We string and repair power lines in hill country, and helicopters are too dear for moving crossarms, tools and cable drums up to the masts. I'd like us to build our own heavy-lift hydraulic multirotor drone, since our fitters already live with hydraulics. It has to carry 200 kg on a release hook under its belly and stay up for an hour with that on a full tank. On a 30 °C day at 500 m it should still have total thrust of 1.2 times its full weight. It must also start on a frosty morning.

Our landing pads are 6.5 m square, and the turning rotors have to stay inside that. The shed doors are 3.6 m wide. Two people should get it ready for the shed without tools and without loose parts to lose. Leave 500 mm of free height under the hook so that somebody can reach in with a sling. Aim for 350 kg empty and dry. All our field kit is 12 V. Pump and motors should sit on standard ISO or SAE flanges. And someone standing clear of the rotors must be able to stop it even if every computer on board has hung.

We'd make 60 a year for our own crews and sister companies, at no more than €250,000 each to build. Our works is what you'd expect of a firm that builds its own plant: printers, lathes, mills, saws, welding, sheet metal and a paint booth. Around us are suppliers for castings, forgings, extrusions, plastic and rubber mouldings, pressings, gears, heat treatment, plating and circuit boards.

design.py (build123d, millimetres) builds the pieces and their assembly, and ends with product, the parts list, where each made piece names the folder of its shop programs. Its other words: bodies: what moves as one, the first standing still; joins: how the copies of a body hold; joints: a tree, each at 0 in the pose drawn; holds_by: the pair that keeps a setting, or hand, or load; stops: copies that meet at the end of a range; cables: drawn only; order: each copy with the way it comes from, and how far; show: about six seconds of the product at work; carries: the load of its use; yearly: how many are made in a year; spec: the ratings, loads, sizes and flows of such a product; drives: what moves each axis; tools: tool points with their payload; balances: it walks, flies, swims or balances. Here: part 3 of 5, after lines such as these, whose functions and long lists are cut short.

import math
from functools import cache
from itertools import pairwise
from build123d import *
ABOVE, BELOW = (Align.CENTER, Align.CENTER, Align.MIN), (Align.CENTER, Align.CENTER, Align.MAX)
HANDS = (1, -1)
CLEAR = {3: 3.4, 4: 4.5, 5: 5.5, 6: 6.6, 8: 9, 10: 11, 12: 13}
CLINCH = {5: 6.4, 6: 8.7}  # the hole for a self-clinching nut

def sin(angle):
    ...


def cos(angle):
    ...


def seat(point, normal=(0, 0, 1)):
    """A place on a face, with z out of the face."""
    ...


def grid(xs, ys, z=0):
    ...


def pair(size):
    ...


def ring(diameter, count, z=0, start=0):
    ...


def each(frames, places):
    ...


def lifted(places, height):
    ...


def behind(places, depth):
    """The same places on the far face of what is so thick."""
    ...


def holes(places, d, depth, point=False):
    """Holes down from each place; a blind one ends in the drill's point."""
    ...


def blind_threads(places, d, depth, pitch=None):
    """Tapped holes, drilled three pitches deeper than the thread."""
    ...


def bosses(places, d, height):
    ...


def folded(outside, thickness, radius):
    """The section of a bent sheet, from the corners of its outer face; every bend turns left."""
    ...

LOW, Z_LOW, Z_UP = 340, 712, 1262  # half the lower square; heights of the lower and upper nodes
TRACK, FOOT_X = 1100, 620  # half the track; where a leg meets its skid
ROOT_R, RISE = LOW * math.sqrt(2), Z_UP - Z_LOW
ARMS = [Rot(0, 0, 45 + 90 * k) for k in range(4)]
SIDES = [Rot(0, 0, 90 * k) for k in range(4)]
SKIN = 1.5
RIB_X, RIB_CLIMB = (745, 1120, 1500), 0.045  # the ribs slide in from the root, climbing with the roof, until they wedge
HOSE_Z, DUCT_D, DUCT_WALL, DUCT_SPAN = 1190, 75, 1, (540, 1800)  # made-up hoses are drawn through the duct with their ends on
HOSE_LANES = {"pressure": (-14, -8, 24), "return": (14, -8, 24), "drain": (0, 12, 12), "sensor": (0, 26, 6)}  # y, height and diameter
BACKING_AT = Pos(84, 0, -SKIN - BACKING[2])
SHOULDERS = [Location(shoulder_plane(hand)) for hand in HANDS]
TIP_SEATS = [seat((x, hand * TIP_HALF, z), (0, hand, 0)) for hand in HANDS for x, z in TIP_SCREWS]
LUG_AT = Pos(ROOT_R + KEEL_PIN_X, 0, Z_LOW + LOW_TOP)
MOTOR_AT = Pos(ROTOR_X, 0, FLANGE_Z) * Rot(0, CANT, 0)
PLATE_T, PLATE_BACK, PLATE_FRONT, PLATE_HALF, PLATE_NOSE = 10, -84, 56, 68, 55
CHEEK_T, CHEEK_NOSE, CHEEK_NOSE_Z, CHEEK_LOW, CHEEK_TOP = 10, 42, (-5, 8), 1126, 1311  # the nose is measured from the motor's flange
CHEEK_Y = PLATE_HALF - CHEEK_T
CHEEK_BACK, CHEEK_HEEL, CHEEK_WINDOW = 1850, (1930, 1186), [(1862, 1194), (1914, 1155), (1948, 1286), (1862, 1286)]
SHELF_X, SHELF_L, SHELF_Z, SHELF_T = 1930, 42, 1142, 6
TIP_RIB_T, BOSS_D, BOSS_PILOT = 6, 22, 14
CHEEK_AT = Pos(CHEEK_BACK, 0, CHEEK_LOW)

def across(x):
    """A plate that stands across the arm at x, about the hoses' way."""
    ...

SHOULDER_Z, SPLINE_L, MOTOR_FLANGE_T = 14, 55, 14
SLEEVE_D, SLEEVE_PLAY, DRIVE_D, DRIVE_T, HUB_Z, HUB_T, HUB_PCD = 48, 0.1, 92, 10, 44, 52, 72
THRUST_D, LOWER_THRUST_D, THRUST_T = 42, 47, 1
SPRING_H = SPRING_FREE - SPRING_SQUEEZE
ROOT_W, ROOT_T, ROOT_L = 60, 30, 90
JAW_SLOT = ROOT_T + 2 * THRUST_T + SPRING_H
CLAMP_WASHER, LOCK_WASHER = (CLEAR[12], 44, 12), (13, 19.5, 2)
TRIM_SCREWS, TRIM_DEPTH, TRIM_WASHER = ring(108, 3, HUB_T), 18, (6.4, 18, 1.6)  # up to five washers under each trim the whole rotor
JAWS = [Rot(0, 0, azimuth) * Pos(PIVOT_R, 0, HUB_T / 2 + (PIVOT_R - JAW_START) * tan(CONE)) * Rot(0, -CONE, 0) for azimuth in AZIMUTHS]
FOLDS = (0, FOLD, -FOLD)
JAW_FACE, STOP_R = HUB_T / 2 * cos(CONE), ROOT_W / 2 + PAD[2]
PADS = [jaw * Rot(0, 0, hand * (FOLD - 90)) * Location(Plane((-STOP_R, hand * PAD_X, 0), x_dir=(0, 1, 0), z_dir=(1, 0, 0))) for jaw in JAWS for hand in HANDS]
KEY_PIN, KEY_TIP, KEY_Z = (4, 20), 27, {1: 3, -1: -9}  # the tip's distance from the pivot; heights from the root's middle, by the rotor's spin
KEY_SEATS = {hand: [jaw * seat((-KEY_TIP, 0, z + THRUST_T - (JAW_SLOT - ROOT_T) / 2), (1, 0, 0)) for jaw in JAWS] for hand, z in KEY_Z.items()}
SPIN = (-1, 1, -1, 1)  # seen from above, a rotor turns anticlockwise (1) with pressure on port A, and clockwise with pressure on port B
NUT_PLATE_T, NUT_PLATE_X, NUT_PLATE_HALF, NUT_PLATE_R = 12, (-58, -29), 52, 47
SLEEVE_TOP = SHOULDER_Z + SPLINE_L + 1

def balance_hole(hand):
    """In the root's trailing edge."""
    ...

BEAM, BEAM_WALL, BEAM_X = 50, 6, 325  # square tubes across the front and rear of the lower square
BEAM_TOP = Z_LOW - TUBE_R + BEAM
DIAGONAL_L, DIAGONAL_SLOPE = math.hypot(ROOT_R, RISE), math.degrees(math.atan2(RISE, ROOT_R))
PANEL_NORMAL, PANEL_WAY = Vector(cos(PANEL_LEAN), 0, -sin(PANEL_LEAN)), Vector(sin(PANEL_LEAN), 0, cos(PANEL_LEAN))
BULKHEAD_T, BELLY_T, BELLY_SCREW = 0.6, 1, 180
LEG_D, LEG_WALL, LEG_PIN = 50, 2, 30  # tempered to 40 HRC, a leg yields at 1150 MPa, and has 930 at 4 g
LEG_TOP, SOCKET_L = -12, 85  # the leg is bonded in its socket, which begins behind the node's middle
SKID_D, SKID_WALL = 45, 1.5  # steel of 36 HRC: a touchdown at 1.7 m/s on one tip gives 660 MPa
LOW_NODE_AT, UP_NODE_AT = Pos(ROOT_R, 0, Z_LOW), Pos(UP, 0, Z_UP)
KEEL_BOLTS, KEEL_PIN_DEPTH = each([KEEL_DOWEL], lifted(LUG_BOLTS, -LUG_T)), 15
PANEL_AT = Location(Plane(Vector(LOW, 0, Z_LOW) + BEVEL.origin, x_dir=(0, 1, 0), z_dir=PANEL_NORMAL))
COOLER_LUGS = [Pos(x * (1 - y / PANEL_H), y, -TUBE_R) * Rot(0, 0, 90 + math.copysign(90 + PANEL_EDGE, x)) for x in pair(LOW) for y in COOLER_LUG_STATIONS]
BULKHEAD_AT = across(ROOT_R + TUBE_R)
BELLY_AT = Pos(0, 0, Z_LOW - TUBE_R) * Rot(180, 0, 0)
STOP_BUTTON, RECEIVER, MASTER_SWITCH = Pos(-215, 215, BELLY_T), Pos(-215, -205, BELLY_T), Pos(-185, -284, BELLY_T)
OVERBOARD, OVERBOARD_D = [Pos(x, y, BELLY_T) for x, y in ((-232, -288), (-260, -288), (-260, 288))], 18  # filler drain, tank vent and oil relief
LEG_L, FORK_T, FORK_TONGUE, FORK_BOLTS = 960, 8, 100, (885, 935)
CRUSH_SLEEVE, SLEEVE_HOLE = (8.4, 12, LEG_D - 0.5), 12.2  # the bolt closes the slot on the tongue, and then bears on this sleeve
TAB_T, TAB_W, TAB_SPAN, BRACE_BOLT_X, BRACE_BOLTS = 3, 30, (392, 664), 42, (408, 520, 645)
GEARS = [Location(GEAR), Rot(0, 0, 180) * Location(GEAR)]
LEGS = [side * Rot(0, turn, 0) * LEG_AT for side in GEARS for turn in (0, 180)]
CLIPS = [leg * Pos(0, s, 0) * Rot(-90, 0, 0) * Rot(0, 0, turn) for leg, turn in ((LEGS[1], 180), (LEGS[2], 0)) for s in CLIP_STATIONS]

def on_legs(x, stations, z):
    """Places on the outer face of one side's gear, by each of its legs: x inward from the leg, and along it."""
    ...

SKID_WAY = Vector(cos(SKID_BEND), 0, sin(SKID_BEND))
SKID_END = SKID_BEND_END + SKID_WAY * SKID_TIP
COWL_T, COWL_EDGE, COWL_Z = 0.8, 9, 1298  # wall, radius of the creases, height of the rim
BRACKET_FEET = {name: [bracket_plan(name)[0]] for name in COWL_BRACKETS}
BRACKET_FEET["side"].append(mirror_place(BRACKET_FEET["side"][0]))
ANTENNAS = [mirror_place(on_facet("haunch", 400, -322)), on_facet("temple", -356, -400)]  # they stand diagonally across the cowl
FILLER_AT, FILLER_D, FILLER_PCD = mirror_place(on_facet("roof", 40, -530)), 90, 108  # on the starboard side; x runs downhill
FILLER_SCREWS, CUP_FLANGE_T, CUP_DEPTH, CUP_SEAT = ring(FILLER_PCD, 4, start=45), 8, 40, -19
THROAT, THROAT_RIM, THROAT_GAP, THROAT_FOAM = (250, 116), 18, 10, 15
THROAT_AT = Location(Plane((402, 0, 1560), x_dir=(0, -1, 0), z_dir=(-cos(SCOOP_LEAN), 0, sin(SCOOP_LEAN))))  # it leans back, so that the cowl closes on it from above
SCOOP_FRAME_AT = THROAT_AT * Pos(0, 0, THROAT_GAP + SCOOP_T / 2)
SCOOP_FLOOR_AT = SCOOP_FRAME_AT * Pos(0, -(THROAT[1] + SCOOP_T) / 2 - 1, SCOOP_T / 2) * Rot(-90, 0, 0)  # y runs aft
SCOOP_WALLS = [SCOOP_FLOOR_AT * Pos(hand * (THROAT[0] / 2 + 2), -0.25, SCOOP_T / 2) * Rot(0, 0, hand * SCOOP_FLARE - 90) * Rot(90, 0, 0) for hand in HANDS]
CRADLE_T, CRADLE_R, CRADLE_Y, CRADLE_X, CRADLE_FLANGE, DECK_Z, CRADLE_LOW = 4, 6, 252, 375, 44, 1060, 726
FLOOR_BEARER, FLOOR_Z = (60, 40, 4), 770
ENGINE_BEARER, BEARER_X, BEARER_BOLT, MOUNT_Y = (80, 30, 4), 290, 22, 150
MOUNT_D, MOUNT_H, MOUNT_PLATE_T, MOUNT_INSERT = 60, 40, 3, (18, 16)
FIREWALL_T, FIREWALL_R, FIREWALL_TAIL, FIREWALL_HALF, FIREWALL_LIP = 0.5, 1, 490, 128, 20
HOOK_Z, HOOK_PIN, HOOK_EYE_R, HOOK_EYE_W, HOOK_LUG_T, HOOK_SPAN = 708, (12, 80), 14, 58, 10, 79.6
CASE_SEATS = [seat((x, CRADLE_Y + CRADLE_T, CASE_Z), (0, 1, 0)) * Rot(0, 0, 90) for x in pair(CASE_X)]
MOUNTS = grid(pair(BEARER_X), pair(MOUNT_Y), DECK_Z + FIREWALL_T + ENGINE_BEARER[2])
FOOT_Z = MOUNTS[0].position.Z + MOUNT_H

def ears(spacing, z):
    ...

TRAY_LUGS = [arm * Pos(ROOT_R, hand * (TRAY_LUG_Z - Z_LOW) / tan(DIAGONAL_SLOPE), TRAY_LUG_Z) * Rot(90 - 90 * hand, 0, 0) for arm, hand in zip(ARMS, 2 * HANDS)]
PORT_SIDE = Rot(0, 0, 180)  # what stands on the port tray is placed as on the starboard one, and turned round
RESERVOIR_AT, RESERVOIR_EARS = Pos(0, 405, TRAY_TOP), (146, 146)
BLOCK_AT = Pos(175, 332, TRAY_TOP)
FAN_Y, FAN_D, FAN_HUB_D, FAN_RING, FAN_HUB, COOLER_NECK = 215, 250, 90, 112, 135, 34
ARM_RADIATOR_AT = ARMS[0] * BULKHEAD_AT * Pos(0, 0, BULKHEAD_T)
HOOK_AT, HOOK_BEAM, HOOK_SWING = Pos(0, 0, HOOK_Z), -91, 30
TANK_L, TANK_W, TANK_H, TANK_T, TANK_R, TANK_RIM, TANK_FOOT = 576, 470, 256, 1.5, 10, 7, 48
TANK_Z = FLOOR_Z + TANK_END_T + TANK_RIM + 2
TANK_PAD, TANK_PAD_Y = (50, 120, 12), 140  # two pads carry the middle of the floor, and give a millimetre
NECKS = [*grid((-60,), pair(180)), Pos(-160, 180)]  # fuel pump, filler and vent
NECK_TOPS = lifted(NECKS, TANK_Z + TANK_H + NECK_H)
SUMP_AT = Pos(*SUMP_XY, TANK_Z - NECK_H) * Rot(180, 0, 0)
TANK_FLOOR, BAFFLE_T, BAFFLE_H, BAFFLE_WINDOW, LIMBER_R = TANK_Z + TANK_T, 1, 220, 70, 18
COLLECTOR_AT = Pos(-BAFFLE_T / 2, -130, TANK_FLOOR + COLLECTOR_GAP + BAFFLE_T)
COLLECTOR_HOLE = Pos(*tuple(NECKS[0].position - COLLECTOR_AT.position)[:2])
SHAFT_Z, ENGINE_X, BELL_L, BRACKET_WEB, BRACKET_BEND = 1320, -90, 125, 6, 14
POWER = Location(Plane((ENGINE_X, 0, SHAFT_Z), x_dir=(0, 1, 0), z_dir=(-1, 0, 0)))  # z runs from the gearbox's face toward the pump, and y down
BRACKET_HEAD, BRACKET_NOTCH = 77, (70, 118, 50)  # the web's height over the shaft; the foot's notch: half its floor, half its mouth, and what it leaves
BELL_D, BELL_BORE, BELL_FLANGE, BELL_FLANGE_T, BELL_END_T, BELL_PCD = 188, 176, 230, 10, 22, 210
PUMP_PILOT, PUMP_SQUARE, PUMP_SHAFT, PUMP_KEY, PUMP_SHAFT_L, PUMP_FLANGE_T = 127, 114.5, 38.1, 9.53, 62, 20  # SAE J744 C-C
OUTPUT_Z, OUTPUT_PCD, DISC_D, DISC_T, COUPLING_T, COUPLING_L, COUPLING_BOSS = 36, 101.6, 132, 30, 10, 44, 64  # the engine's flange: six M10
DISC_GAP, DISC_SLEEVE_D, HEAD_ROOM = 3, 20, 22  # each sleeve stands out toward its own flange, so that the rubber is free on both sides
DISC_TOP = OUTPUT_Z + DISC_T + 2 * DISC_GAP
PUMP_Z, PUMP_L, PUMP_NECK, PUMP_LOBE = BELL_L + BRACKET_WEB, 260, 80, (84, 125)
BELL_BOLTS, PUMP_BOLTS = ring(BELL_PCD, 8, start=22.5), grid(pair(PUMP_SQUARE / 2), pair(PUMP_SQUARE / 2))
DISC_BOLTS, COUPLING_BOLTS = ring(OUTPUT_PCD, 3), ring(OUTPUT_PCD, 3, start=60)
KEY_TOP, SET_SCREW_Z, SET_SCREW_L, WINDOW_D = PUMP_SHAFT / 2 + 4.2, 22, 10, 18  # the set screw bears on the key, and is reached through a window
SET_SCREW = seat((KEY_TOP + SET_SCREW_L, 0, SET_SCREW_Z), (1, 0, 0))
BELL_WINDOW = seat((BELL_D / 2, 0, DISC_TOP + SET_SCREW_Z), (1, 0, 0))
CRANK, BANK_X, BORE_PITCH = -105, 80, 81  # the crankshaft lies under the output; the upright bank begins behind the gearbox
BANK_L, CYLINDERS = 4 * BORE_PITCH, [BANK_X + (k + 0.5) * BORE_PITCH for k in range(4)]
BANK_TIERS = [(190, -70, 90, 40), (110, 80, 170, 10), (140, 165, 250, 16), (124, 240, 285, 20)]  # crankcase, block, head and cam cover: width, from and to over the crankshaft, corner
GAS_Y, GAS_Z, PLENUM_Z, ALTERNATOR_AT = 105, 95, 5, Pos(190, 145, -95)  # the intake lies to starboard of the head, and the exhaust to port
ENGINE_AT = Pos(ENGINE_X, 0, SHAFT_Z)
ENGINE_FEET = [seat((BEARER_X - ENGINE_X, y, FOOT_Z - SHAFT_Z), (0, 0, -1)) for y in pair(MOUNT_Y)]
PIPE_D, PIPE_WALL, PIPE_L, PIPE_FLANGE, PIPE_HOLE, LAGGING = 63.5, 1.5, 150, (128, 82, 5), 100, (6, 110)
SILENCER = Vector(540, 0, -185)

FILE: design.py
EXHAUST = Location(Plane(SILENCER + PANEL_NORMAL * 66 + PANEL_WAY * 28, x_dir=(0, 1, 0), z_dir=PANEL_NORMAL))  # it points out through the rear panel, and down
EXHAUST_BOLTS = grid(pair(49), (0,))
HEADER_AT, HEADER, HEADER_PORT = Pos(35, 140, 85), (90, 100), seat((0, 62, 36), (0, 1, 0))
HEADER_SPIGOT, HEADER_FLANGE, HEADER_SCREWS = (30, 14), (128, 40, 6), ring(110, 2, start=45)
AIRBOX_TOP, INTERCOOLER_BOLTS = 150, grid((462,), pair(90), 150)
CHARGE_HOSE, CHARGE_NECK, COOLANT_HOSE = 50, 54, 32
ENGINE_PORTS = {  # place and size
    "coolant in": (seat((445, -150, -165), (0, 0, -1)), COOLER_NECK), "coolant out": (HEADER_AT, 40),
    "fuel": (seat((BANK_X, GAS_Y, PLENUM_Z), (-1, 0, 0)), 16), "harness": (seat((420, 160, 110), (0, 1, 0)), 28), "throttle": (seat((465, 165, 110), (0, 1, 0)), 30),
    "alternator": (ALTERNATOR_AT * seat((-15, 25, 0), (-1, 0, 0)), 18), "starter": (seat((435, 110, -35), (0, 1, 0)), 18), "earth": (seat((60, 110, -40), (0, 1, 0)), 18),
    "boost": (Pos(540, -85, -10), CHARGE_NECK), "intake": (Pos(540, 85, 115), CHARGE_NECK)}


@cache
def make_engine():
    """A turbocharged in-line four with its reduction gearbox, alternator, dry sump, airbox, and shielded manifold and silencer."""
    along_x, back = Rot(0, 90, 0), BANK_X + BANK_L
    with BuildPart() as engine:
        bosses([along_x], BELL_FLANGE, 18)
        bosses([along_x * Pos(0, 0, -5)], BELL_BORE - 0.05, 5)
        with BuildSketch(Plane.YZ.offset(18)):
            with Locations((0, (CRANK + 10) / 2)):
                SlotCenterToCenter(-CRANK - 10, 160, rotation=90)
        extrude(amount=BANK_X - 18)
        with BuildSketch(Plane.YZ.offset(BANK_X)):
            for width, low, high, corner in BANK_TIERS:
                with Locations((0, CRANK + (low + high) / 2)):
                    RectangleRounded(width, high - low, corner)
        extrude(amount=BANK_L)
        bosses([Pos(back, 0, CRANK) * along_x], 136, 66)
        bosses([Pos(back, 62, -45) * along_x], 70, 60)  # the starter
        for side in HANDS:
            for x in CYLINDERS:
                with BuildLine() as runner:
                    FilletPolyline((x, side * GAS_Y, PLENUM_Z), (x, side * GAS_Y, GAS_Z), (x, 0, GAS_Z), radius=30)
                with BuildSketch(Plane((x, side * GAS_Y, PLENUM_Z))):
                    Circle(18)
                sweep(path=runner.line)
        with BuildLine() as plenum:
            FilletPolyline((BANK_X + 15, GAS_Y, PLENUM_Z), (back + 45, GAS_Y, PLENUM_Z), (back + 45, GAS_Y, GAS_Z), radius=40)
        with BuildSketch(Plane.YZ.offset(BANK_X + 15)):
            with Locations((GAS_Y, PLENUM_Z)):
                Circle(28)
        sweep(path=plenum.line)
        with BuildLine() as collector:
            FilletPolyline((BANK_X + 15, -GAS_Y, PLENUM_Z), (back + 15, -GAS_Y, PLENUM_Z), (470, -15, -30), (540, -15, -70), radius=40)
        with BuildSketch(Plane.YZ.offset(BANK_X + 15)):
            with Locations((-GAS_Y, PLENUM_Z)):
                Circle(26)
        sweep(path=collector.line)
        with Locations((back, 0, AIRBOX_TOP)):
            Box(96, 270, 90, align=(Align.MIN, Align.CENTER, Align.MAX))
        bosses([Pos(490, 85, 85) * along_x], CHARGE_NECK + 2, 80)
        bosses([seat((540, -120, -80), (0, 1, 0))], 110, 70)
        bosses([seat((540, -50, -80), (0, 1, 0))], 84, 70)
        bosses([Pos(540, -10, -200), Pos(460, -10, -80) * along_x], 50, 100)
        bosses([seat(SILENCER - (0, 100, 0), (0, 1, 0))], 108, 200)
        with BuildSketch(Plane(EXHAUST)):
            SlotOverall(*PIPE_FLANGE[:2])
        extrude(amount=-50)
        bosses([ALTERNATOR_AT * along_x], 110, 125)
        bosses([HEADER_AT * seat((0, 0, -28), (1, -1, 0))], 28, 115)
        with BuildSketch(Plane(HEADER_AT)):
            SlotOverall(*HEADER_FLANGE[:2], rotation=45)
        extrude(amount=-12)
        bosses([seat((445, -150, -136), (0, 1, 0))], 28, 110)
        with Locations((BEARER_X - ENGINE_X, 0, FOOT_Z - SHAFT_Z)):
            Box(56, 2 * MOUNT_Y + 56, BRACKET_WEB, align=ABOVE)
            Box(56, 2 * MOUNT_Y - 50, 45, align=ABOVE)
        for port, d in ENGINE_PORTS.values():
            bosses(behind([port], 0), d, 45)
        holes(ENGINE_FEET, CLEAR[10], BRACKET_WEB)
        holes(INTERCOOLER_BOLTS, 6, 16)
        holes([EXHAUST], PIPE_D - 2 * PIPE_WALL, 28)
        holes([HEADER_AT], HEADER_SPIGOT[0] + 0.1, HEADER_SPIGOT[1] + 2)
        holes(each([HEADER_AT], HEADER_SCREWS), 6, 12)
        holes(each([EXHAUST], EXHAUST_BOLTS), 8, 16)
        holes(each([ENGINE_AT.inverse() * POWER], BELL_BOLTS), 8, 18)
        holes([seat((-5, 0, 0), (-1, 0, 0))], 45.1, 70)
    return engine.part


@cache
def make_engine_shaft():
    with BuildPart() as shaft:
        with Locations((0, 0, OUTPUT_Z)):
            Cylinder(22.5, OUTPUT_Z + 64.95, align=BELOW)
            Cylinder(62, 12, align=BELOW)
        holes(lifted(DISC_BOLTS + COUPLING_BOLTS, OUTPUT_Z), 10, 12)
    return shaft.part


@cache
def make_flexible_disc():
    with BuildPart() as disc:
        with BuildSketch() as plan:
            RegularPolygon(DISC_D / 2 + 4, 6)
            fillet(plan.vertices(), 18)
            Circle(24, mode=Mode.SUBTRACT)
        extrude(amount=DISC_T)
        holes(lifted(DISC_BOLTS + COUPLING_BOLTS, DISC_T), DISC_SLEEVE_D, DISC_T)
    return disc.part


@cache
def make_coupling_hub():
    with BuildPart() as hub:
        Cylinder(DISC_D / 2, COUPLING_T, align=ABOVE)
        Cylinder(COUPLING_BOSS / 2, COUPLING_L, align=ABOVE)
        chamfer(hub.edges().sort_by(Axis.Z)[-1], 1)
        holes([Pos(0, 0, COUPLING_L)], PUMP_SHAFT, COUPLING_L)
        Box(KEY_TOP + 0.3, PUMP_KEY, COUPLING_L, align=(Align.MIN, Align.CENTER, Align.MIN), mode=Mode.SUBTRACT)
        holes(lifted(COUPLING_BOLTS, COUPLING_T), 10.5, COUPLING_T)
        holes(lifted(DISC_BOLTS, COUPLING_T), HEAD_ROOM, COUPLING_T)
        holes([SET_SCREW], 8, COUPLING_BOSS / 2)
    return hub.part


@cache
def make_bell_housing():
    with BuildPart() as bell:
        with BuildSketch(Plane.XZ):
            Polygon((BELL_BORE / 2 + 1, 0), (BELL_FLANGE / 2, 0), (BELL_FLANGE / 2, BELL_FLANGE_T), (BELL_D / 2, BELL_FLANGE_T), (BELL_D / 2, BELL_L),
                    (PUMP_PILOT / 2 + 1, BELL_L), (PUMP_PILOT / 2, BELL_L - 1), (PUMP_PILOT / 2, BELL_L - BELL_END_T), (BELL_BORE / 2, BELL_L - BELL_END_T), (BELL_BORE / 2, 1), align=None)
        revolve()
        holes(lifted(BELL_BOLTS, BELL_FLANGE_T), CLEAR[8], BELL_FLANGE_T)
        holes(lifted(PUMP_BOLTS, BELL_L), 12, BELL_END_T)
        holes([BELL_WINDOW], WINDOW_D, BELL_D / 4)
    return bell.part


@cache
def make_pump_bracket():
    """Clamped between bell housing and pump; its foot stands on the two front mounts."""
    drop, top, reach = SHAFT_Z - FOOT_Z, BELL_D / 2, BEARER_X + ENGINE_X - BELL_L
    section = folded([(-top, 0), (drop, 0), (drop, reach + 28)], BRACKET_WEB, BRACKET_BEND)
    edge = [(top, -BRACKET_HEAD), (top, top / 2), (MOUNT_Y + 28, drop - 40), (MOUNT_Y + 28, drop)]
    floor, mouth, left = BRACKET_NOTCH
    with BuildPart() as bracket:
        extrude(Plane.YZ * section, amount=MOUNT_Y + 28, both=True)
        with BuildSketch() as web:
            Polygon(*edge, *((-x, y) for x, y in reversed(edge)), align=None)
            fillet(web.vertices().filter_by(lambda v: v.Y < drop), 24)
            Circle(PUMP_PILOT / 2 + 0.3, mode=Mode.SUBTRACT)
            with Locations((0, 130)):
                SlotOverall(80, 56, mode=Mode.SUBTRACT)
        extrude(amount=reach + 28, mode=Mode.INTERSECT)
        with BuildSketch(Plane.XZ) as notch:
            Polygon((-floor, left), (floor, left), (mouth, reach + 28), (-mouth, reach + 28), align=None)
            fillet(notch.vertices().group_by(Axis.Y)[0], 24)
        extrude(amount=-drop, mode=Mode.SUBTRACT)
        holes(lifted(PUMP_BOLTS, BRACKET_WEB), CLEAR[12], BRACKET_WEB)
        holes([seat((x, drop, reach), (0, 1, 0)) for x in pair(MOUNT_Y)], CLEAR[10], BRACKET_WEB)
    return bracket.part


MANIFOLD, MANIFOLD_BORE, MANIFOLD_SCREWS = (146, 146, 46), 72, ring(118, 4)
OUTLETS, SPILLS = ([(x, y) for x in pair(36) for y in pair(half)] for half in (36, 54))
PUMP_PORTS = {"inlet": (seat((-112, 0, 52), (-1, 0, 0)), 50), "harness": (seat((0, -100, 52), (0, -1, 0)), 28)}
PUMP_BLEED = seat((26, -111, PUMP_NECK), (0, 0, -1))  # at the top of its case


@cache
def make_pump():
    """Twelve radial cylinders in four rows, a row for each rotor, each with its solenoid valve."""
    width, height = PUMP_LOBE
    with BuildPart() as pump:
        Cylinder(PUMP_PILOT / 2 - 0.025, 12, align=BELOW)
        with BuildSketch():
            RectangleRounded(146, 146, 16)
        extrude(amount=PUMP_FLANGE_T)
        with BuildSketch(Plane.XY.offset(PUMP_L)):
            RectangleRounded(*MANIFOLD[:2], 20)
            with GridLocations(*MANIFOLD[:2], 2, 2):  # a driver passes here to the flange's screws
                RectangleRounded(57, 57, 13, mode=Mode.SUBTRACT)
        extrude(amount=-12)
        Cylinder(68, PUMP_L, align=ABOVE)
        with BuildSketch(Plane.XY.offset(PUMP_NECK)):
            for turn in (0, 90):
                RectangleRounded(2 * height, width, 14, rotation=turn)
        extrude(amount=PUMP_L - PUMP_NECK)
        heads = [side * seat((height, 0, z), (1, 0, 0)) for side in SIDES for z in range(PUMP_NECK + 32, PUMP_L, 58)]
        bosses(heads, 56, 26)
        bosses(heads, 34, 40)
        for port, d in PUMP_PORTS.values():
            bosses(behind([port], 0), d, 50)
        holes(lifted(PUMP_BOLTS, PUMP_FLANGE_T), 14.3, PUMP_FLANGE_T)
        holes(lifted(MANIFOLD_SCREWS, PUMP_L), 12, 28)
        holes([PUMP_BLEED], 14, PORT_DEPTHS[14])
        holes([Pos(x, y, PUMP_L) for x, y in OUTLETS], 12, 20)
        holes([Pos(x, y, PUMP_L) for x, y in SPILLS], SPILL_D, 20)
        holes(behind([Pos()], 12), 45.1, 80)
    return pump.part


@cache
def make_pump_shaft():
    with BuildPart() as shaft:
        with Locations((0, 0, -14)):
            Cylinder(22.5, 81.95, align=ABOVE)
        Cylinder(PUMP_SHAFT / 2 - 0.015, PUMP_SHAFT_L, align=BELOW)
        with Locations((0, 0, -PUMP_SHAFT_L + 2)):
            Box(KEY_TOP, PUMP_KEY - 0.03, 44, align=(Align.MIN, Align.CENTER, Align.MIN))
    return shaft.part


PORT_THREADS = {14: 1.5, 18: 1.5, 20: 1.5, 22: 1.5, 27: 2, 33: 2, 42: 2}  # ISO 9974, sealed on the flat face: size and pitch
PORT_STUDS, PORT_FLATS = {14: 12, 18: 12, 20: 14, 22: 14, 27: 16, 33: 18, 42: 20}, {14: 19, 18: 24, 20: 24, 22: 27, 27: 32, 33: 41, 42: 50}
PORT_DEPTHS = {size: length + 2 for size, length in PORT_STUDS.items()}
GALLERY_Z, GALLERY_D, SPILL_D, NOSE_L = MANIFOLD[2] / 2, 11, 8, 30
GALLERY_L = MANIFOLD[0] / 2 - OUTLETS[-1][0]
OUTLET_HOLES, SPILL_HOLES = (behind([Pos(x, y, 0) for x, y in points], 0) for points in (OUTLETS, SPILLS))
SEAL_CORD, SEAL_DEPTH = 2, 1.5
SEALS = {"Outlet seal": (14, OUTLET_HOLES), "Spill seal": (9, SPILL_HOLES)}  # the bore of each O-ring, and its seats in the pump's side
PRESSURE_PORTS = [seat((math.copysign(MANIFOLD[0] / 2, x), y, GALLERY_Z), (x, 0, 0)) for x, y in OUTLETS]
RELIEF_PORTS = [seat((x, math.copysign(MANIFOLD[1] / 2, y), GALLERY_Z), (0, y, 0)) for x, y in OUTLETS]
SIDE_PORTS = {22: PRESSURE_PORTS, 20: RELIEF_PORTS}
SENSOR_PORTS = [Pos(x, y, MANIFOLD[2]) for x, y in OUTLETS]
MANIFOLD_AT = POWER * Pos(0, 0, PUMP_Z + PUMP_L)


@cache
def make_manifold():
    """Four separate crossings: each joins a pump outlet to its hose, its sensor and its relief cartridge, which spills back into the pump's case."""
    with BuildPart() as block:
        with BuildSketch():
            RectangleRounded(*MANIFOLD[:2], 20)
        extrude(amount=MANIFOLD[2])
        holes([Pos(0, 0, MANIFOLD[2])], MANIFOLD_BORE, MANIFOLD[2])
        holes(lifted(MANIFOLD_SCREWS, MANIFOLD[2]), CLEAR[12], MANIFOLD[2])
        holes(SENSOR_PORTS, 12.5, MANIFOLD[2])
        holes(SENSOR_PORTS, 14, PORT_DEPTHS[14])
        for size, places in SIDE_PORTS.items():
            blind_threads(places, size, PORT_DEPTHS[size], PORT_THREADS[size])
            holes(places, GALLERY_D, GALLERY_L)
        holes(SPILL_HOLES, SPILL_D, GALLERY_Z)
        for bore, places in SEALS.values():
            holes(places, bore + 2 * SEAL_CORD, SEAL_DEPTH)
    return block.part


def port_fitting(size, hose, length, elbow=False):
    """A stud with a seal under its hexagon, and the swivel and crimped end of a hose; an elbow's end points along x."""
    with BuildPart() as fitting:
        Cylinder(size / 2, PORT_STUDS[size], align=BELOW)
        with BuildSketch():
            RegularPolygon(PORT_FLATS[size] / 2, 6, major_radius=False)
        extrude(amount=10)
        Cylinder(hose / 2 + 2, length, align=ABOVE)
        if elbow:
            bosses(behind([ELBOW_END], 0), hose + 3, ELBOW_L)
            holes([ELBOW_END], hose / 2, ELBOW_L)
        holes(behind([Pos()], PORT_STUDS[size]), hose * 0.6, PORT_STUDS[size] + length - (9 if elbow else 0))
    return fitting.part


ELBOW_L, ELBOW_TURN, FITTING_LENGTHS = 44, 60, {"pressure": 42, "return": 44, "main": 48, "drain": 32}
ELBOW_END = seat((ELBOW_L, 0, FITTING_LENGTHS["pressure"] - HOSE_LANES["pressure"][2] / 2 - 4), (1, 0, 0))
MAIN_HOSE, SUCTION_HOSE = 34, 42


@cache
def make_pressure_elbow():
    return port_fitting(22, HOSE_LANES["pressure"][2], FITTING_LENGTHS["pressure"], elbow=True)


BYPASS_BAR, BRANCH = 7, seat((36, 0, 36), (1, 0, 0))  # the side outlet of bypass valve and return tee
TEE_L, TEE_TURN, BYPASS_L = 78, -15, 66


@cache
def make_return_tee():
    body = port_fitting(33, MAIN_HOSE, TEE_L)
    with BuildPart() as tee:
        add(body)
        bosses(behind([BRANCH], 0), MAIN_HOSE + 3, BRANCH.position.X - MAIN_HOSE * 0.3)
        holes([BRANCH], MAIN_HOSE * 0.6, BRANCH.position.X)
    return tee.part


@cache
def make_bypass_valve():
    """Opens the return gallery to the reservoir when cold oil or a clogged core dams it: with the boost, filter and coolers stay under their 16 bar."""
    body = screwed_unit(33, 46, BYPASS_L, corner=4)
    with BuildPart() as valve:
        add(body)
        bosses(behind([BRANCH], 0), MAIN_HOSE + 3, BRANCH.position.X)
    return valve.part


@cache
def make_return_fitting():
    return port_fitting(27, HOSE_LANES["return"][2], FITTING_LENGTHS["return"])


@cache
def make_main_fitting():
    return port_fitting(42, SUCTION_HOSE, FITTING_LENGTHS["main"])


@cache
def make_drain_fitting():
    return port_fitting(14, HOSE_LANES["drain"][2], FITTING_LENGTHS["drain"])


def screwed_unit(size, d, length, corner=2):
    """A round bought unit on a threaded stud with a hexagon."""
    with BuildPart() as unit:
        with Locations((0, 0, 10)):
            Cylinder(d / 2, length - 10, align=ABOVE)
        fillet(unit.edges().filter_by(GeomType.CIRCLE), corner)
        with BuildSketch():
            RegularPolygon(PORT_FLATS[size] / 2, 6, major_radius=False)
        extrude(amount=10 + corner)
        Cylinder(size / 2, PORT_STUDS[size], align=BELOW)
    return unit.part


SENSOR_L, FILTER_L, BOOST_RELIEF_L = 44, 230, 40


@cache
def make_relief_valve():
    """Its nose seals in the reamed gallery, and so parts the pressure from the spill hole."""
    body = screwed_unit(20, 22, 46)
    with BuildPart() as valve:
        add(body)
        Cylinder(GALLERY_D / 2 - 0.02, NOSE_L, align=BELOW)
    return valve.part


@cache
def make_fill_coupling():
    return screwed_unit(14, 17, 34)


@cache
def make_air_vent():
    return screwed_unit(14, 18, 56)


@cache
def make_pressure_sensor():
    return screwed_unit(14, 18, SENSOR_L)


@cache
def make_accumulator():
    return screwed_unit(18, 104, 330, corner=34)


@cache
def make_boost_relief():
    return screwed_unit(14, 20, BOOST_RELIEF_L)


@cache
def make_header_tank():
    """Plugs straight into the engine's outlet, the highest point of the coolant; two screws hold its flange down on a gasket."""
    with BuildPart() as tank:
        with Locations((0, 0, HEADER_FLANGE[2])):
            Cylinder(HEADER[0] / 2, HEADER[1] - HEADER_FLANGE[2], align=ABOVE)
        fillet(tank.edges().filter_by(GeomType.CIRCLE), 8)
        with BuildSketch():
            SlotOverall(*HEADER_FLANGE[:2], rotation=45)
        extrude(amount=HEADER_FLANGE[2])
        Cylinder(HEADER_SPIGOT[0] / 2, HEADER_SPIGOT[1], align=BELOW)
        holes(lifted(HEADER_SCREWS, HEADER_FLANGE[2]), CLEAR[6], HEADER_FLANGE[2])
        bosses([Pos(0, 0, HEADER[1])], 48, 14)
        bosses(behind([HEADER_PORT], 0), COOLER_NECK, 24)
    return tank.part


@cache
def make_filter():
    return screwed_unit(33, 84, FILTER_L, corner=14)


BLOCK, BLOCK_GALLERY, BOOST_D = (170, 56, 80), 22, 8
BLOCK_AXIS_Z, BLOCK_PITCH, BLOCK_GALLERY_L, BLOCK_CROSSING = 26, 48, 144, (25, 30)
BLOCK_INLETS = [seat((BLOCK[0] / 2, 0, BLOCK_AXIS_Z), (1, 0, 0)), *(seat((k * BLOCK_PITCH, -BLOCK[1] / 2, BLOCK_AXIS_Z), (0, -1, 0)) for k in (1, 0, -1))]
FILTER_PORT, ACCUMULATOR_PORT = grid(pair(BLOCK_PITCH), (0,), BLOCK[2])
BOOST_PORT, BOOST_RELIEF_PORT = (seat((BLOCK_PITCH, y, BLOCK[2] - 19), (0, y, 0)) for y in pair(BLOCK[1] / 2))
BYPASS_PORT, FILL_PORT = (seat((x, BLOCK[1] / 2, BLOCK_AXIS_Z), (0, 1, 0)) for x in (12, -BLOCK_PITCH))
BLOCK_PORTS = {27: BLOCK_INLETS, 33: [FILTER_PORT, BYPASS_PORT], 18: [ACCUMULATOR_PORT], 14: [BOOST_PORT, BOOST_RELIEF_PORT, FILL_PORT]}
BLOCK_BOLTS = [Pos(76, 21, BLOCK[2]), Pos(-76, -21, BLOCK[2])]


@cache
def make_return_block():
    """One gallery gathers the four returns under the filter, and carries bypass valve and fill coupling.

    The accumulator and the 5 bar relief have a crossing of their own, which a hose joins to the reservoir.
    """
    with BuildPart() as block:
        Box(*BLOCK, align=ABOVE)
        holes(BLOCK_INLETS[:1], BLOCK_GALLERY, BLOCK_GALLERY_L, point=True)
        for size, places in BLOCK_PORTS.items():
            blind_threads(places, size, PORT_DEPTHS[size], PORT_THREADS[size])
        holes(BLOCK_INLETS[1:], *BLOCK_CROSSING, point=True)
        holes([FILTER_PORT], BLOCK_GALLERY - 2, BLOCK[2] - BLOCK_AXIS_Z, point=True)
        holes([BOOST_PORT], BOOST_D, BLOCK[1])
        holes(BLOCK_BOLTS, CLEAR[6], BLOCK[2])
    return block.part


RESERVOIR_D, RESERVOIR_WALL, RESERVOIR_H, RESERVOIR_BASE, RESERVOIR_LID = 150, 4, 176, 8, 12
(RETURN_PORT, SUCTION_PORT), AIR_PORT = grid((0,), pair(42)[::-1], RESERVOIR_LID), Pos(0, 0, RESERVOIR_LID)
*DRAIN_PORTS, LID_BOOST_PORT, OIL_SENSOR_PORT = (ring(114, 12, RESERVOIR_LID, start=15)[k] for k in (7, 4, 10, 11, 6, 5))
LID_PORTS = {42: [SUCTION_PORT], 33: [RETURN_PORT], 14: [*DRAIN_PORTS, LID_BOOST_PORT, OIL_SENSOR_PORT, AIR_PORT]}
LID_AT = RESERVOIR_AT * Pos(0, 0, RESERVOIR_BASE + RESERVOIR_H)
# The return leaves its tube sideways and whirls round the can, so that air gathers in the middle under the vent.
# Oil goes down past the rim of the baffle, and the pump draws from under that
DIP_D, SUCTION_D, DIP_WALL, SUCTION_L, RETURN_L = 40, 50, 3, 150, 120
WHIRL_D, WHIRL_HOLES = 25, [seat((-DIP_D / 2, 0, z - RETURN_L), (-1, 0, 0)) for z in (18, 50)]
RESERVOIR_BAFFLE = (132, 2)


@cache
def make_reservoir_shell():
    with BuildPart() as shell:
        Cylinder(RESERVOIR_D / 2, RESERVOIR_H, align=ABOVE)
        holes([Pos(0, 0, RESERVOIR_H)], RESERVOIR_D - 2 * RESERVOIR_WALL, RESERVOIR_H)
    return shell.part


@cache
def make_reservoir_base():
    with BuildPart() as base:
        with BuildSketch():
            RectangleRounded(RESERVOIR_EARS[0] + 20, RESERVOIR_EARS[1] + 20, 10)
        extrude(amount=RESERVOIR_BASE)
        holes(ears(RESERVOIR_EARS, RESERVOIR_BASE), CLEAR[6], RESERVOIR_BASE)
    return base.part


@cache
def make_reservoir_lid():
    """The accumulator keeps the reservoir full to its lid and the pump's inlet at 2 to 4 bar; air leaves by the vent in its middle."""
    with BuildPart() as lid:
        Cylinder(RESERVOIR_D / 2 + 5, RESERVOIR_LID, align=ABOVE)
        for size, places in LID_PORTS.items():
            holes(places, size, RESERVOIR_LID)
    return lid.part


def dip_tube(d, length, outlets=()):
    with BuildPart() as tube:
        Cylinder(d / 2, length, align=BELOW)
        holes([Pos()], d - 2 * DIP_WALL, length)
        if outlets:
            holes(outlets, WHIRL_D, d / 2)
    return tube.part


@cache
def make_suction_tube():
    return dip_tube(SUCTION_D, SUCTION_L)


@cache
def make_return_tube():
    return dip_tube(DIP_D, RETURN_L, WHIRL_HOLES)


@cache
def make_reservoir_baffle():
    """Closes the return tube, and lets the suction tube through."""
    d, thickness = RESERVOIR_BAFFLE
    with BuildPart() as disc:
        Cylinder(d / 2, thickness, align=BELOW)
        holes(lifted([SUCTION_PORT], -RESERVOIR_LID), SUCTION_D + 0.3, thickness)
        fillet(disc.edges().filter_by(Axis.Z).group_by(Axis.Y)[0], thickness)
    return disc.part


INTERCOOLER_AT = ENGINE_AT * Pos(540, 0, AIRBOX_TOP)
INTERCOOLER_PORTS = {"in": seat((0, -85, 10), (0, 0, -1)), "out": seat((0, 85, 10), (0, 0, -1))}
CHARGE_CORE, CHARGE_FAN = (56, 270, 120), (116, 48, 40)  # depth, width and height; a fan's diameter, its hub's, and its length
CHARGE_FANS, CHARGE_PLUG = [seat((CHARGE_CORE[0] / 2, y, 88), (1, 0, 0)) for y in pair(62)], seat((48, 134, 88), (0, 1, 0))


@cache
def make_intercooler():
    """Stands on the airbox. Its two fans draw 0.2 m3/s from the scoop through the core, which sheds 13 kW at peak power; the air leaves with the coolers'."""
    (depth, width, height), (fan, hub, length) = CHARGE_CORE, CHARGE_FAN
    mouth, face = Plane(INTERCOOLER_AT.inverse() * THROAT_AT), Plane((-depth / 2, 0, 30 + height / 2), x_dir=(0, -1, 0), z_dir=(-1, 0, 0))
    with BuildPart() as cooler:
        with Locations((0, 0, 30)):
            Box(depth, width, height, align=ABOVE)
        with BuildSketch(Plane.XZ):
            Polygon((-90, 0), (-44, 0), (-26, 32), (-32, 32), (-47, 4), (-90, 4), align=None)
        extrude(amount=105, both=True)
        with BuildSketch(mouth):
            Rectangle(*(size + 2 * THROAT_RIM for size in THROAT))
        extrude(amount=-6)
        for wall, mode in ((2, Mode.ADD), (0, Mode.SUBTRACT)):
            with BuildSketch(mouth, face):
                Rectangle(*(size + 2 * wall for size in THROAT))
            loft(mode=mode)
        with Locations(*((-depth / 2, 0, z) for z in range(44, 142, 12))):
            Box(8, 200, 7, mode=Mode.SUBTRACT)
        bosses(CHARGE_FANS, fan + 4, length)
        holes(lifted(CHARGE_FANS, length), fan, length)
        bosses(CHARGE_FANS, hub, length)
        with Locations(*each(CHARGE_FANS, [place * Rot(35, 0, 0) for place in ring((fan + hub) / 2 - 10, 7, length / 2 + 4)])):
            Box((fan - hub) / 2, 30, 1.5)
        bosses(behind([CHARGE_PLUG], 0), 14, 13)
        bosses(behind(INTERCOOLER_PORTS.values(), 0), CHARGE_NECK, 22)
        holes(each([INTERCOOLER_AT.inverse() * ENGINE_AT], lifted(INTERCOOLER_BOLTS, 4)), CLEAR[6], 4)
    return cooler.part


@cache
def make_tailpipe():
    return make_ring(PIPE_D - 2 * PIPE_WALL, PIPE_D, PIPE_L)


@cache
def make_tailpipe_flange():
    with BuildPart() as flange:
        with BuildSketch():
            SlotOverall(*PIPE_FLANGE[:2])
        extrude(amount=PIPE_FLANGE[2])
        holes([Pos(0, 0, PIPE_FLANGE[2])], PIPE_D - 2 * PIPE_WALL, PIPE_FLANGE[2])
        holes(lifted(EXHAUST_BOLTS, PIPE_FLANGE[2]), CLEAR[8], PIPE_FLANGE[2])
    return flange.part


# ---------------------------------------------------------------- System controller

BOX, BOX_FLOOR, BOX_WALL, BOX_END, BOX_LID_T, BOARD_POST = (170, 100, 30), 3, 7, 10, 2, 5
BOARD, BOARD_SCREWS = (146, 82, 1.6), grid(pair(67), pair(35))
BOARD_Z, BOARD_SCREW_DEPTH, LID_SCREW_DEPTH = BOX_FLOOR + BOARD_POST, 5.2, 9
ROOM, ROOM_R = (BOX[0] - 2 * BOX_END, BOX[1] - 2 * BOX_WALL), 5.5
FOAM, REBATE, REBATE_DEPTH = 3, 3.5, 2  # the lid squeezes its seal by a third, and then bears on the rim
BOX_EARS, LID_SCREWS = ears((BOX[0] + 16, 60), BOX_FLOOR), grid(pair(80), pair(45), BOX[2])
LAMP_XY, LIGHT_PIPE_D, LIGHT_PIPE_L = (26, -8), 4, 21
PORT_XS, PORT_Z, PLUG_Y, PANEL_SOCKET = (-48, -24, 0, 24, 48), 15, 30, (8, 18)  # a socket's stud and its height
CASE_PORTS = {name: seat((PORT_XS[k], hand * BOX[1] / 2, PORT_Z), (0, hand, 0)) for name, hand, k in (
    ("supply", 1, 0), ("CAN flight", 1, 2), ("CAN pump", 1, 3), ("CAN engine", 1, 4), ("speed 1", -1, 0), ("speed 2", -1, 1), ("speed 3", -1, 2), ("throttle", -1, 3), ("speed 0", -1, 4))}


@cache
def make_controller_case():
    with BuildPart() as case:
        with BuildSketch():
            RectangleRounded(BOX[0] + 32, BOX[1], 6)
        extrude(amount=BOX_FLOOR)
        with BuildSketch():
            RectangleRounded(*BOX[:2], 6)
        extrude(amount=BOX[2])
        with BuildSketch(Plane.XY.offset(BOARD_Z)):
            RectangleRounded(*ROOM, ROOM_R)
        extrude(amount=BOX[2], mode=Mode.SUBTRACT)
        with BuildSketch(Plane.XY.offset(BOX[2])):
            RectangleRounded(*ROOM, ROOM_R)
            offset(amount=REBATE)
        extrude(amount=-REBATE_DEPTH, mode=Mode.SUBTRACT)
        with BuildSketch(Plane.XY.offset(BOX_FLOOR)):  # the board lies on a ledge at each end
            RectangleRounded(2 * BOARD_SCREWS[-1].position.X - 8, ROOM[1], ROOM_R)
        extrude(amount=BOARD_POST, mode=Mode.SUBTRACT)
        blind_threads(lifted(BOARD_SCREWS, BOARD_Z), 3, BOARD_SCREW_DEPTH)
        holes(BOX_EARS, CLEAR[5], BOX_FLOOR)
        holes(CASE_PORTS.values(), 12, BOX_WALL)
        blind_threads(LID_SCREWS, 4, LID_SCREW_DEPTH)
    return case.part


@cache
def make_controller_lid():
    with BuildPart() as lid:
        with BuildSketch():
            RectangleRounded(*BOX[:2], 6)
        extrude(amount=BOX_LID_T)
        holes(lifted(LID_SCREWS, BOX_LID_T - BOX[2]), CLEAR[4], BOX_LID_T)
        holes([Pos(*LAMP_XY, BOX_LID_T)], LIGHT_PIPE_D, BOX_LID_T)
    return lid.part


@cache
def make_lid_seal():
    with BuildPart() as seal:
        with BuildSketch():
            RectangleRounded(*ROOM, ROOM_R)
            offset(amount=FOAM)
            RectangleRounded(*ROOM, ROOM_R, mode=Mode.SUBTRACT)
        extrude(amount=FOAM)
    return seal.part


@cache
def make_controller_board():
    with BuildPart() as board:
        with BuildSketch():
            RectangleRounded(*BOARD[:2], 4)
        extrude(amount=BOARD[2])
        holes(lifted(BOARD_SCREWS, BOARD[2]), 3.2, BOARD[2])
    return board.part


# ---------------------------------------------------------------- Standard parts

SCREW_HEADS = {"ISO4762": {3: (5.5, 3), 4: (7, 4), 5: (8.5, 5), 6: (10, 6), 8: (13, 8), 10: (16, 10), 12: (18, 12)},
               "ISO7380": {4: (7.6, 2.2), 5: (9.5, 2.75), 6: (10.5, 3.3), 8: (14, 4.4)}}
CLINCH_BODIES, CLINCH_SHANK = {5: (8.7, 2), 6: (11, 4)}, 0.9
WASHERS = {8: (8.4, 16, 1.6), 12: (13, 24, 2.5)}
NUTS = {6: (10, 5.2, 7), 8: (13, 6.8, 9.2), 10: (16, 8.4, 11.4), 12: (18, 10.8, 14.4)}  # across flats, height of the hexagon, height in all


@cache
def make_screw(name):
    standard, size = name.split(" M")
    d, length = map(int, size.split("x"))
    across_head, height = SCREW_HEADS[standard][d]
    with BuildPart() as screw:
        Cylinder(across_head / 2, height, align=ABOVE)
        top = screw.edges().sort_by(Axis.Z)[-1]
        fillet(top, 0.8 * height) if standard == "ISO7380" else chamfer(top, d / 12)
        Cylinder(d / 2, length, align=BELOW)
        with BuildSketch(Plane.XY.offset(height)):
            RegularPolygon(0.3 * d if standard == "ISO7380" else 0.4 * d, 6, major_radius=False)
        extrude(amount=-0.55 * height, mode=Mode.SUBTRACT)
    return screw.part


@cache
def make_dowel(d, length):
    with BuildPart() as pin:
        Cylinder(d / 2, length, align=ABOVE)
        chamfer(pin.edges().filter_by(GeomType.CIRCLE), d / 10)
    return pin.part


@cache
def make_set_screw(d, length):
    with BuildPart() as screw:
        Cylinder(d / 2, length, align=BELOW)
        with BuildSketch():
            RegularPolygon(d / 4, 6, major_radius=False)
        extrude(amount=-d / 2, mode=Mode.SUBTRACT)
    return screw.part


@cache
def make_nut(d, flats=None, height=None):
    """A nylon-insert nut, or a plain thin one of the sizes given."""
    flats, height, overall = (flats, height, height) if flats else NUTS[d]
    with BuildPart() as nut:
        with BuildSketch():
            RegularPolygon(flats / 2, 6, major_radius=False)
        extrude(amount=height)
        Cylinder(flats * 0.46, overall, align=ABOVE)
        holes([Pos(0, 0, overall)], d, overall)
    return nut.part

@cache
def make_clinch_nut(d):
    outside, height = CLINCH_BODIES[d]
    with BuildPart() as nut:
        Cylinder(outside / 2, height, align=ABOVE)
        Cylinder(CLINCH[d] / 2, CLINCH_SHANK, align=BELOW)
        holes([Pos(0, 0, height)], d, height + CLINCH_SHANK)
    return nut.part


@cache
def make_ring(bore, outside, height):
    with BuildPart() as washer:
        Cylinder(outside / 2, height, align=ABOVE)
        holes([Pos(0, 0, height)], bore, height)
    return washer.part


@cache
def make_o_ring(bore):
    with BuildPart() as seal:
        Torus((bore + SEAL_CORD) / 2, SEAL_CORD / 2)
    return seal.part


@cache
def make_light_pipe():
    with BuildPart() as pipe:
        Cylinder(3, 1.5, align=ABOVE)
        Cylinder(LIGHT_PIPE_D / 2 - 0.03, LIGHT_PIPE_L, align=BELOW)
    return pipe.part


@cache
def make_panel_socket():
    """A keyed M12 socket; its short lead ends in a latching plug that passes the tapped hole."""
    with BuildPart() as socket:
        Cylinder(6, PANEL_SOCKET[0], align=BELOW)
        with BuildSketch():
            RegularPolygon(8, 6, major_radius=False)
        extrude(amount=4)
        Cylinder(7, PANEL_SOCKET[1], align=ABOVE)
    return socket.part


# ---------------------------------------------------------------- Where each copy stands

ROTORS = each(ARMS, [MOTOR_AT])
PIVOTS = each(ROTORS, each([Pos(0, 0, HUB_Z)], JAWS))
BLADES = [pivot * Rot(0, 0, FOLDS[k % 3]) * Pos(0, 0, -(JAW_SLOT - ROOT_T) / 2 + THRUST_T) for k, pivot in enumerate(PIVOTS)]
SKIDS = [side * Pos(0, TRACK, SKID_D / 2) for side in SIDES[::2]]
FORK_SEATS = each(GEARS, on_legs(0, FORK_BOLTS, LEG_D / 2))
BOTH_SIDES = SIDES[::2]
CASES = dict(zip(("Fuse box", "Engine controller", "Mission controller", "Pump controller"), each(BOTH_SIDES, CASE_SEATS)))
PANELS = each(SIDES, [PANEL_AT])
COOLERS = dict(zip(("Rear radiator", "Radiator", "Front oil cooler", "Oil cooler"), PANELS))
CUP_AT = FILLER_AT * Pos(0, 0, -COWL_T)
ELBOWS = [Location(Plane(p.position, x_dir=(0, math.copysign(sin(ELBOW_TURN), p.position.Y), -cos(ELBOW_TURN)), z_dir=Plane(p).z_dir)) for p in PRESSURE_PORTS]

AT = {
    "Lower node left": each(ARMS[0::2], [LOW_NODE_AT]), "Lower node right": each(ARMS[1::2], [LOW_NODE_AT]), "Upper node": each(SIDES, [UP_NODE_AT]),
    "Lower tube": each(SIDES[1::2], [Location(Plane((LOW, 0, Z_LOW), x_dir=(1, 0, 0), z_dir=(0, -1, 0)))]), "Cross beam": each(BOTH_SIDES, [Pos(BEAM_X, 0, BEAM_TOP - BEAM / 2)]),
    "Upper tube": each(ARMS, [Location(Plane((ROOT_R, 0, Z_UP), x_dir=(1, 0, 0), z_dir=(0, 1, 0)))]),
    "Diagonal left": each(ARMS, [LOW_NODE_AT * Rot(DIAGONAL_SLOPE - 90, 0, 0)]), "Diagonal right": each(ARMS, [LOW_NODE_AT * Rot(90 - DIAGONAL_SLOPE, 0, 0)]),
    "Cradle side": BOTH_SIDES, "Floor bearer": [Pos(0, 0, FLOOR_Z - FLOOR_BEARER[1] / 2)], "Tray lug": TRAY_LUGS, "Cooler lug": each(PANELS, COOLER_LUGS),
    "Hook lug": each([HOOK_AT], each(BOTH_SIDES, [Pos(0, HOOK_SPAN / 2, 0) * Rot(90, 0, 0)])),
    "Rear panel": PANELS[:1], "Vent panel": PANELS[1:], "Bulkhead": each(ARMS[1:], [BULKHEAD_AT]), "Belly": [BELLY_AT], "Belly grommet": each([BELLY_AT], OVERBOARD),
    "Radiator bulkhead": [ARMS[0] * BULKHEAD_AT], "Arm radiator": [ARM_RADIATOR_AT],
    "Leg": LEGS, "Leg plug": each(LEGS, [Pos(0, LEG_TOP, 0) * Rot(-90, 0, 0)]), "Hose clip": CLIPS, "Brace tab": LEGS, "Fork": LEGS, "Brace": lifted(GEARS, TAB_T / 2), "Skid": SKIDS,
    "Crush sleeve": lifted(FORK_SEATS, -(LEG_D + CRUSH_SLEEVE[2]) / 2), "Fork washer": [washer for place in FORK_SEATS for washer in (place, *behind([place], LEG_D))],
    "Skid plug": each(SKIDS, each(BOTH_SIDES, [seat(SKID_END, SKID_WAY)])),
    "Arm skin left": ARMS, "Arm skin right": ARMS,
    "Root rib": each(ARMS, [across(RIB_X[0])]), "Middle rib": each(ARMS, [across(RIB_X[1])]), "Outer rib": each(ARMS, [across(RIB_X[2])]),
    "Hose duct": each(ARMS, [across(DUCT_SPAN[0])]), "Grommet": [arm * BULKHEAD_AT * Pos(0, 0, BULKHEAD_T / 2) * Rot(0, 90 - 90 * spin, 0) for arm, spin in zip(ARMS, SPIN)],
    "Shoulder fitting": each(ARMS, SHOULDERS), "Backing plate": each(ARMS, each(SHOULDERS, [BACKING_AT])), "Keel lug": each(ARMS, [LUG_AT]),
    "Keel pin": each(ARMS, [LUG_AT * Pos(0, 0, 1 - KEEL_PIN_DEPTH)]),
    "Motor plate": ROTORS, "Bridge": each(ARMS, [Pos((MOTOR_AT * Pos(PLATE_BACK, 0, 0)).position)]), "Tip rib": each(ARMS, [across(CHEEK_BACK - TIP_RIB_T)]), "Shelf": each(ARMS, [Pos(SHELF_X, 0, SHELF_Z)]),
    "Cheek": each(ARMS, [CHEEK_AT * Pos(0, y, 0) * Rot(90, 0, 0) for y in (CHEEK_Y + CHEEK_T, -CHEEK_Y)]), "Cheek boss": each(ARMS, lifted(TIP_SEATS, -SKIN)),
    "Motor": ROTORS, "Motor shaft": ROTORS, "Drive flange": ROTORS, "Hub": lifted(ROTORS, HUB_Z), "Shaft washer": lifted(ROTORS, SLEEVE_TOP),
    "Lock washer": lifted(ROTORS, SLEEVE_TOP + CLAMP_WASHER[2]), "Nut plate": lifted(ROTORS, -MOTOR_FLANGE_T - NUT_PLATE_T), "Stop pad": each(lifted(ROTORS, HUB_Z), PADS),
    "Blade CW": BLADES[0:3] + BLADES[6:9], "Blade CCW": BLADES[3:6] + BLADES[9:12], "Pivot sleeve": PIVOTS, "Pivot bush": lifted(BLADES, -ROOT_T / 2),
    "Thrust washer": lifted(BLADES, ROOT_T / 2), "Lower thrust washer": lifted(BLADES, -ROOT_T / 2 - THRUST_T),
    "Balance screw": [place * balance_hole(SPIN[k // 3]) * Pos(0, 0, -1) for k, place in enumerate(BLADES)], "Trim washer": each(lifted(ROTORS, HUB_Z), TRIM_SCREWS),
    "Key pin": [rotor * place for rotor, spin in zip(lifted(ROTORS, HUB_Z), SPIN) for place in lifted(KEY_SEATS[spin], -KEY_PIN[1])],
    "Disc spring": lifted(PIVOTS, JAW_SLOT / 2 - SPRING_H), "Pivot bolt": lifted(PIVOTS, JAW_FACE), "Pivot washer": behind(PIVOTS, JAW_FACE),
    "Cowl": [Pos()], "Scoop floor": [SCOOP_FLOOR_AT], "Scoop wall": SCOOP_WALLS, "Scoop frame": [SCOOP_FRAME_AT], "Scoop seal": lifted([THROAT_AT], THROAT_GAP - THROAT_FOAM),
    "Nose bracket": BRACKET_FEET["nose"], "Side bracket": BRACKET_FEET["side"], "Tail bracket": BRACKET_FEET["back"],
    "Antenna": ANTENNAS, "Antenna nut": behind(ANTENNAS, COWL_T), "Filler cup": [CUP_AT], "Filler cap": lifted([CUP_AT], CUP_SEAT),
    "Tank bottom": [Pos(0, 0, TANK_Z)], "Tank top": [Pos(0, 0, TANK_Z + TANK_H) * Rot(180, 0, 0)], "Tank end": each(BOTH_SIDES, [Pos(TANK_L / 2, 0, BEAM_TOP)]),
    "Cross baffle": [Pos(0, 0, TANK_FLOOR) * Plane.YZ.location], "Long baffle": each(BOTH_SIDES, [Pos(0, 0, TANK_FLOOR) * Plane.XZ.location]),
    "Collector wall": [COLLECTOR_AT], "Collector floor": [COLLECTOR_AT], "Collector grommet": [COLLECTOR_AT * COLLECTOR_HOLE],
    "Tank pad": grid((0,), pair(TANK_PAD_Y), FLOOR_Z), "Tank neck": [*NECK_TOPS, SUMP_AT], "Fire boot": lifted(NECKS, DECK_Z),
    "Fuel pump": NECK_TOPS[:1], "Filler fitting": NECK_TOPS[1:2], "Vent valve": NECK_TOPS[2:], "Sump valve": [SUMP_AT],
    "Cargo hook": [HOOK_AT], "Hook pin": [HOOK_AT * seat((0, HOOK_SPAN / 2, 0), (0, 1, 0))],
    "Stop button": [BELLY_AT * STOP_BUTTON], "Stop button nut": behind([BELLY_AT * STOP_BUTTON], BELLY_T),
    "Termination receiver": lifted([BELLY_AT * RECEIVER], -BELLY_T), "Receiver nut": [BELLY_AT * RECEIVER],
    "Master switch": lifted([BELLY_AT * MASTER_SWITCH], -BELLY_T), "Switch nut": [BELLY_AT * MASTER_SWITCH],
    "Firewall": [Pos(0, 0, DECK_Z)], "Engine bearer": grid(pair(BEARER_X), (0,), DECK_Z + FIREWALL_T), "Mount nut": lifted(MOUNTS, MOUNT_H + BRACKET_WEB),
    "Rubber mount": MOUNTS, "Mount base": MOUNTS, "Mount stud": lifted(MOUNTS, MOUNT_H),
    "Engine": [ENGINE_AT], "Engine shaft": [POWER], "Header tank": [ENGINE_AT * HEADER_AT], "Flexible disc": lifted([POWER], OUTPUT_Z + DISC_GAP),
    "Engine sleeve": each([POWER], lifted(DISC_BOLTS, OUTPUT_Z)), "Pump sleeve": each([POWER], lifted(COUPLING_BOLTS, OUTPUT_Z + DISC_GAP)),
    "Coupling hub": lifted([POWER], DISC_TOP), "Set screw": [POWER * Pos(0, 0, DISC_TOP) * SET_SCREW],
    "Bell housing": [POWER], "Pump bracket": lifted([POWER], BELL_L), "Pump": lifted([POWER], PUMP_Z), "Pump shaft": lifted([POWER], PUMP_Z),
    "Bleed coupling": [POWER * Pos(0, 0, PUMP_Z) * PUMP_BLEED], "Pump washer": each([POWER], lifted(PUMP_BOLTS, PUMP_Z + PUMP_FLANGE_T)),
    "Manifold": [MANIFOLD_AT], "Pressure elbow": each([MANIFOLD_AT], ELBOWS), "Relief valve": each([MANIFOLD_AT], RELIEF_PORTS), "Pressure sensor": each([MANIFOLD_AT], SENSOR_PORTS),
    **{name: each([MANIFOLD_AT], lifted(places, -SEAL_DEPTH / 2)) for name, (_, places) in SEALS.items()},
    "Intercooler": [INTERCOOLER_AT], "Tailpipe flange": [ENGINE_AT * EXHAUST], "Tailpipe": lifted([ENGINE_AT * EXHAUST], PIPE_FLANGE[2]),
    "Lagging": lifted([ENGINE_AT * EXHAUST], PIPE_FLANGE[2] + 10),
    "Avionics tray": [Pos(0, 0, DECK_Z)], "Oil tray": [PORT_SIDE * Pos(0, 0, DECK_Z)], **{name: [place] for name, place in COOLERS.items()},
    "Reservoir base": [PORT_SIDE * RESERVOIR_AT], "Reservoir shell": lifted([PORT_SIDE * RESERVOIR_AT], RESERVOIR_BASE), "Reservoir lid": [PORT_SIDE * LID_AT],
    "Suction tube": lifted([PORT_SIDE * LID_AT * SUCTION_PORT], -RESERVOIR_LID), "Return tube": lifted([PORT_SIDE * LID_AT * RETURN_PORT], -RESERVOIR_LID),
    "Reservoir baffle": lifted([PORT_SIDE * LID_AT], -RETURN_L), "Air vent": [PORT_SIDE * LID_AT * AIR_PORT],
    "Main fitting": [PORT_SIDE * LID_AT * SUCTION_PORT], "Return tee": [PORT_SIDE * LID_AT * RETURN_PORT * Rot(0, 0, TEE_TURN)], "Drain fitting": each([PORT_SIDE * LID_AT], DRAIN_PORTS),
    "Bypass valve": [PORT_SIDE * BLOCK_AT * Location(Plane(BYPASS_PORT.position, x_dir=(0, 0, 1), z_dir=(0, 1, 0)))],
    "Boost fitting": [PORT_SIDE * LID_AT * LID_BOOST_PORT, PORT_SIDE * BLOCK_AT * BOOST_PORT], "Fill coupling": [PORT_SIDE * BLOCK_AT * FILL_PORT],
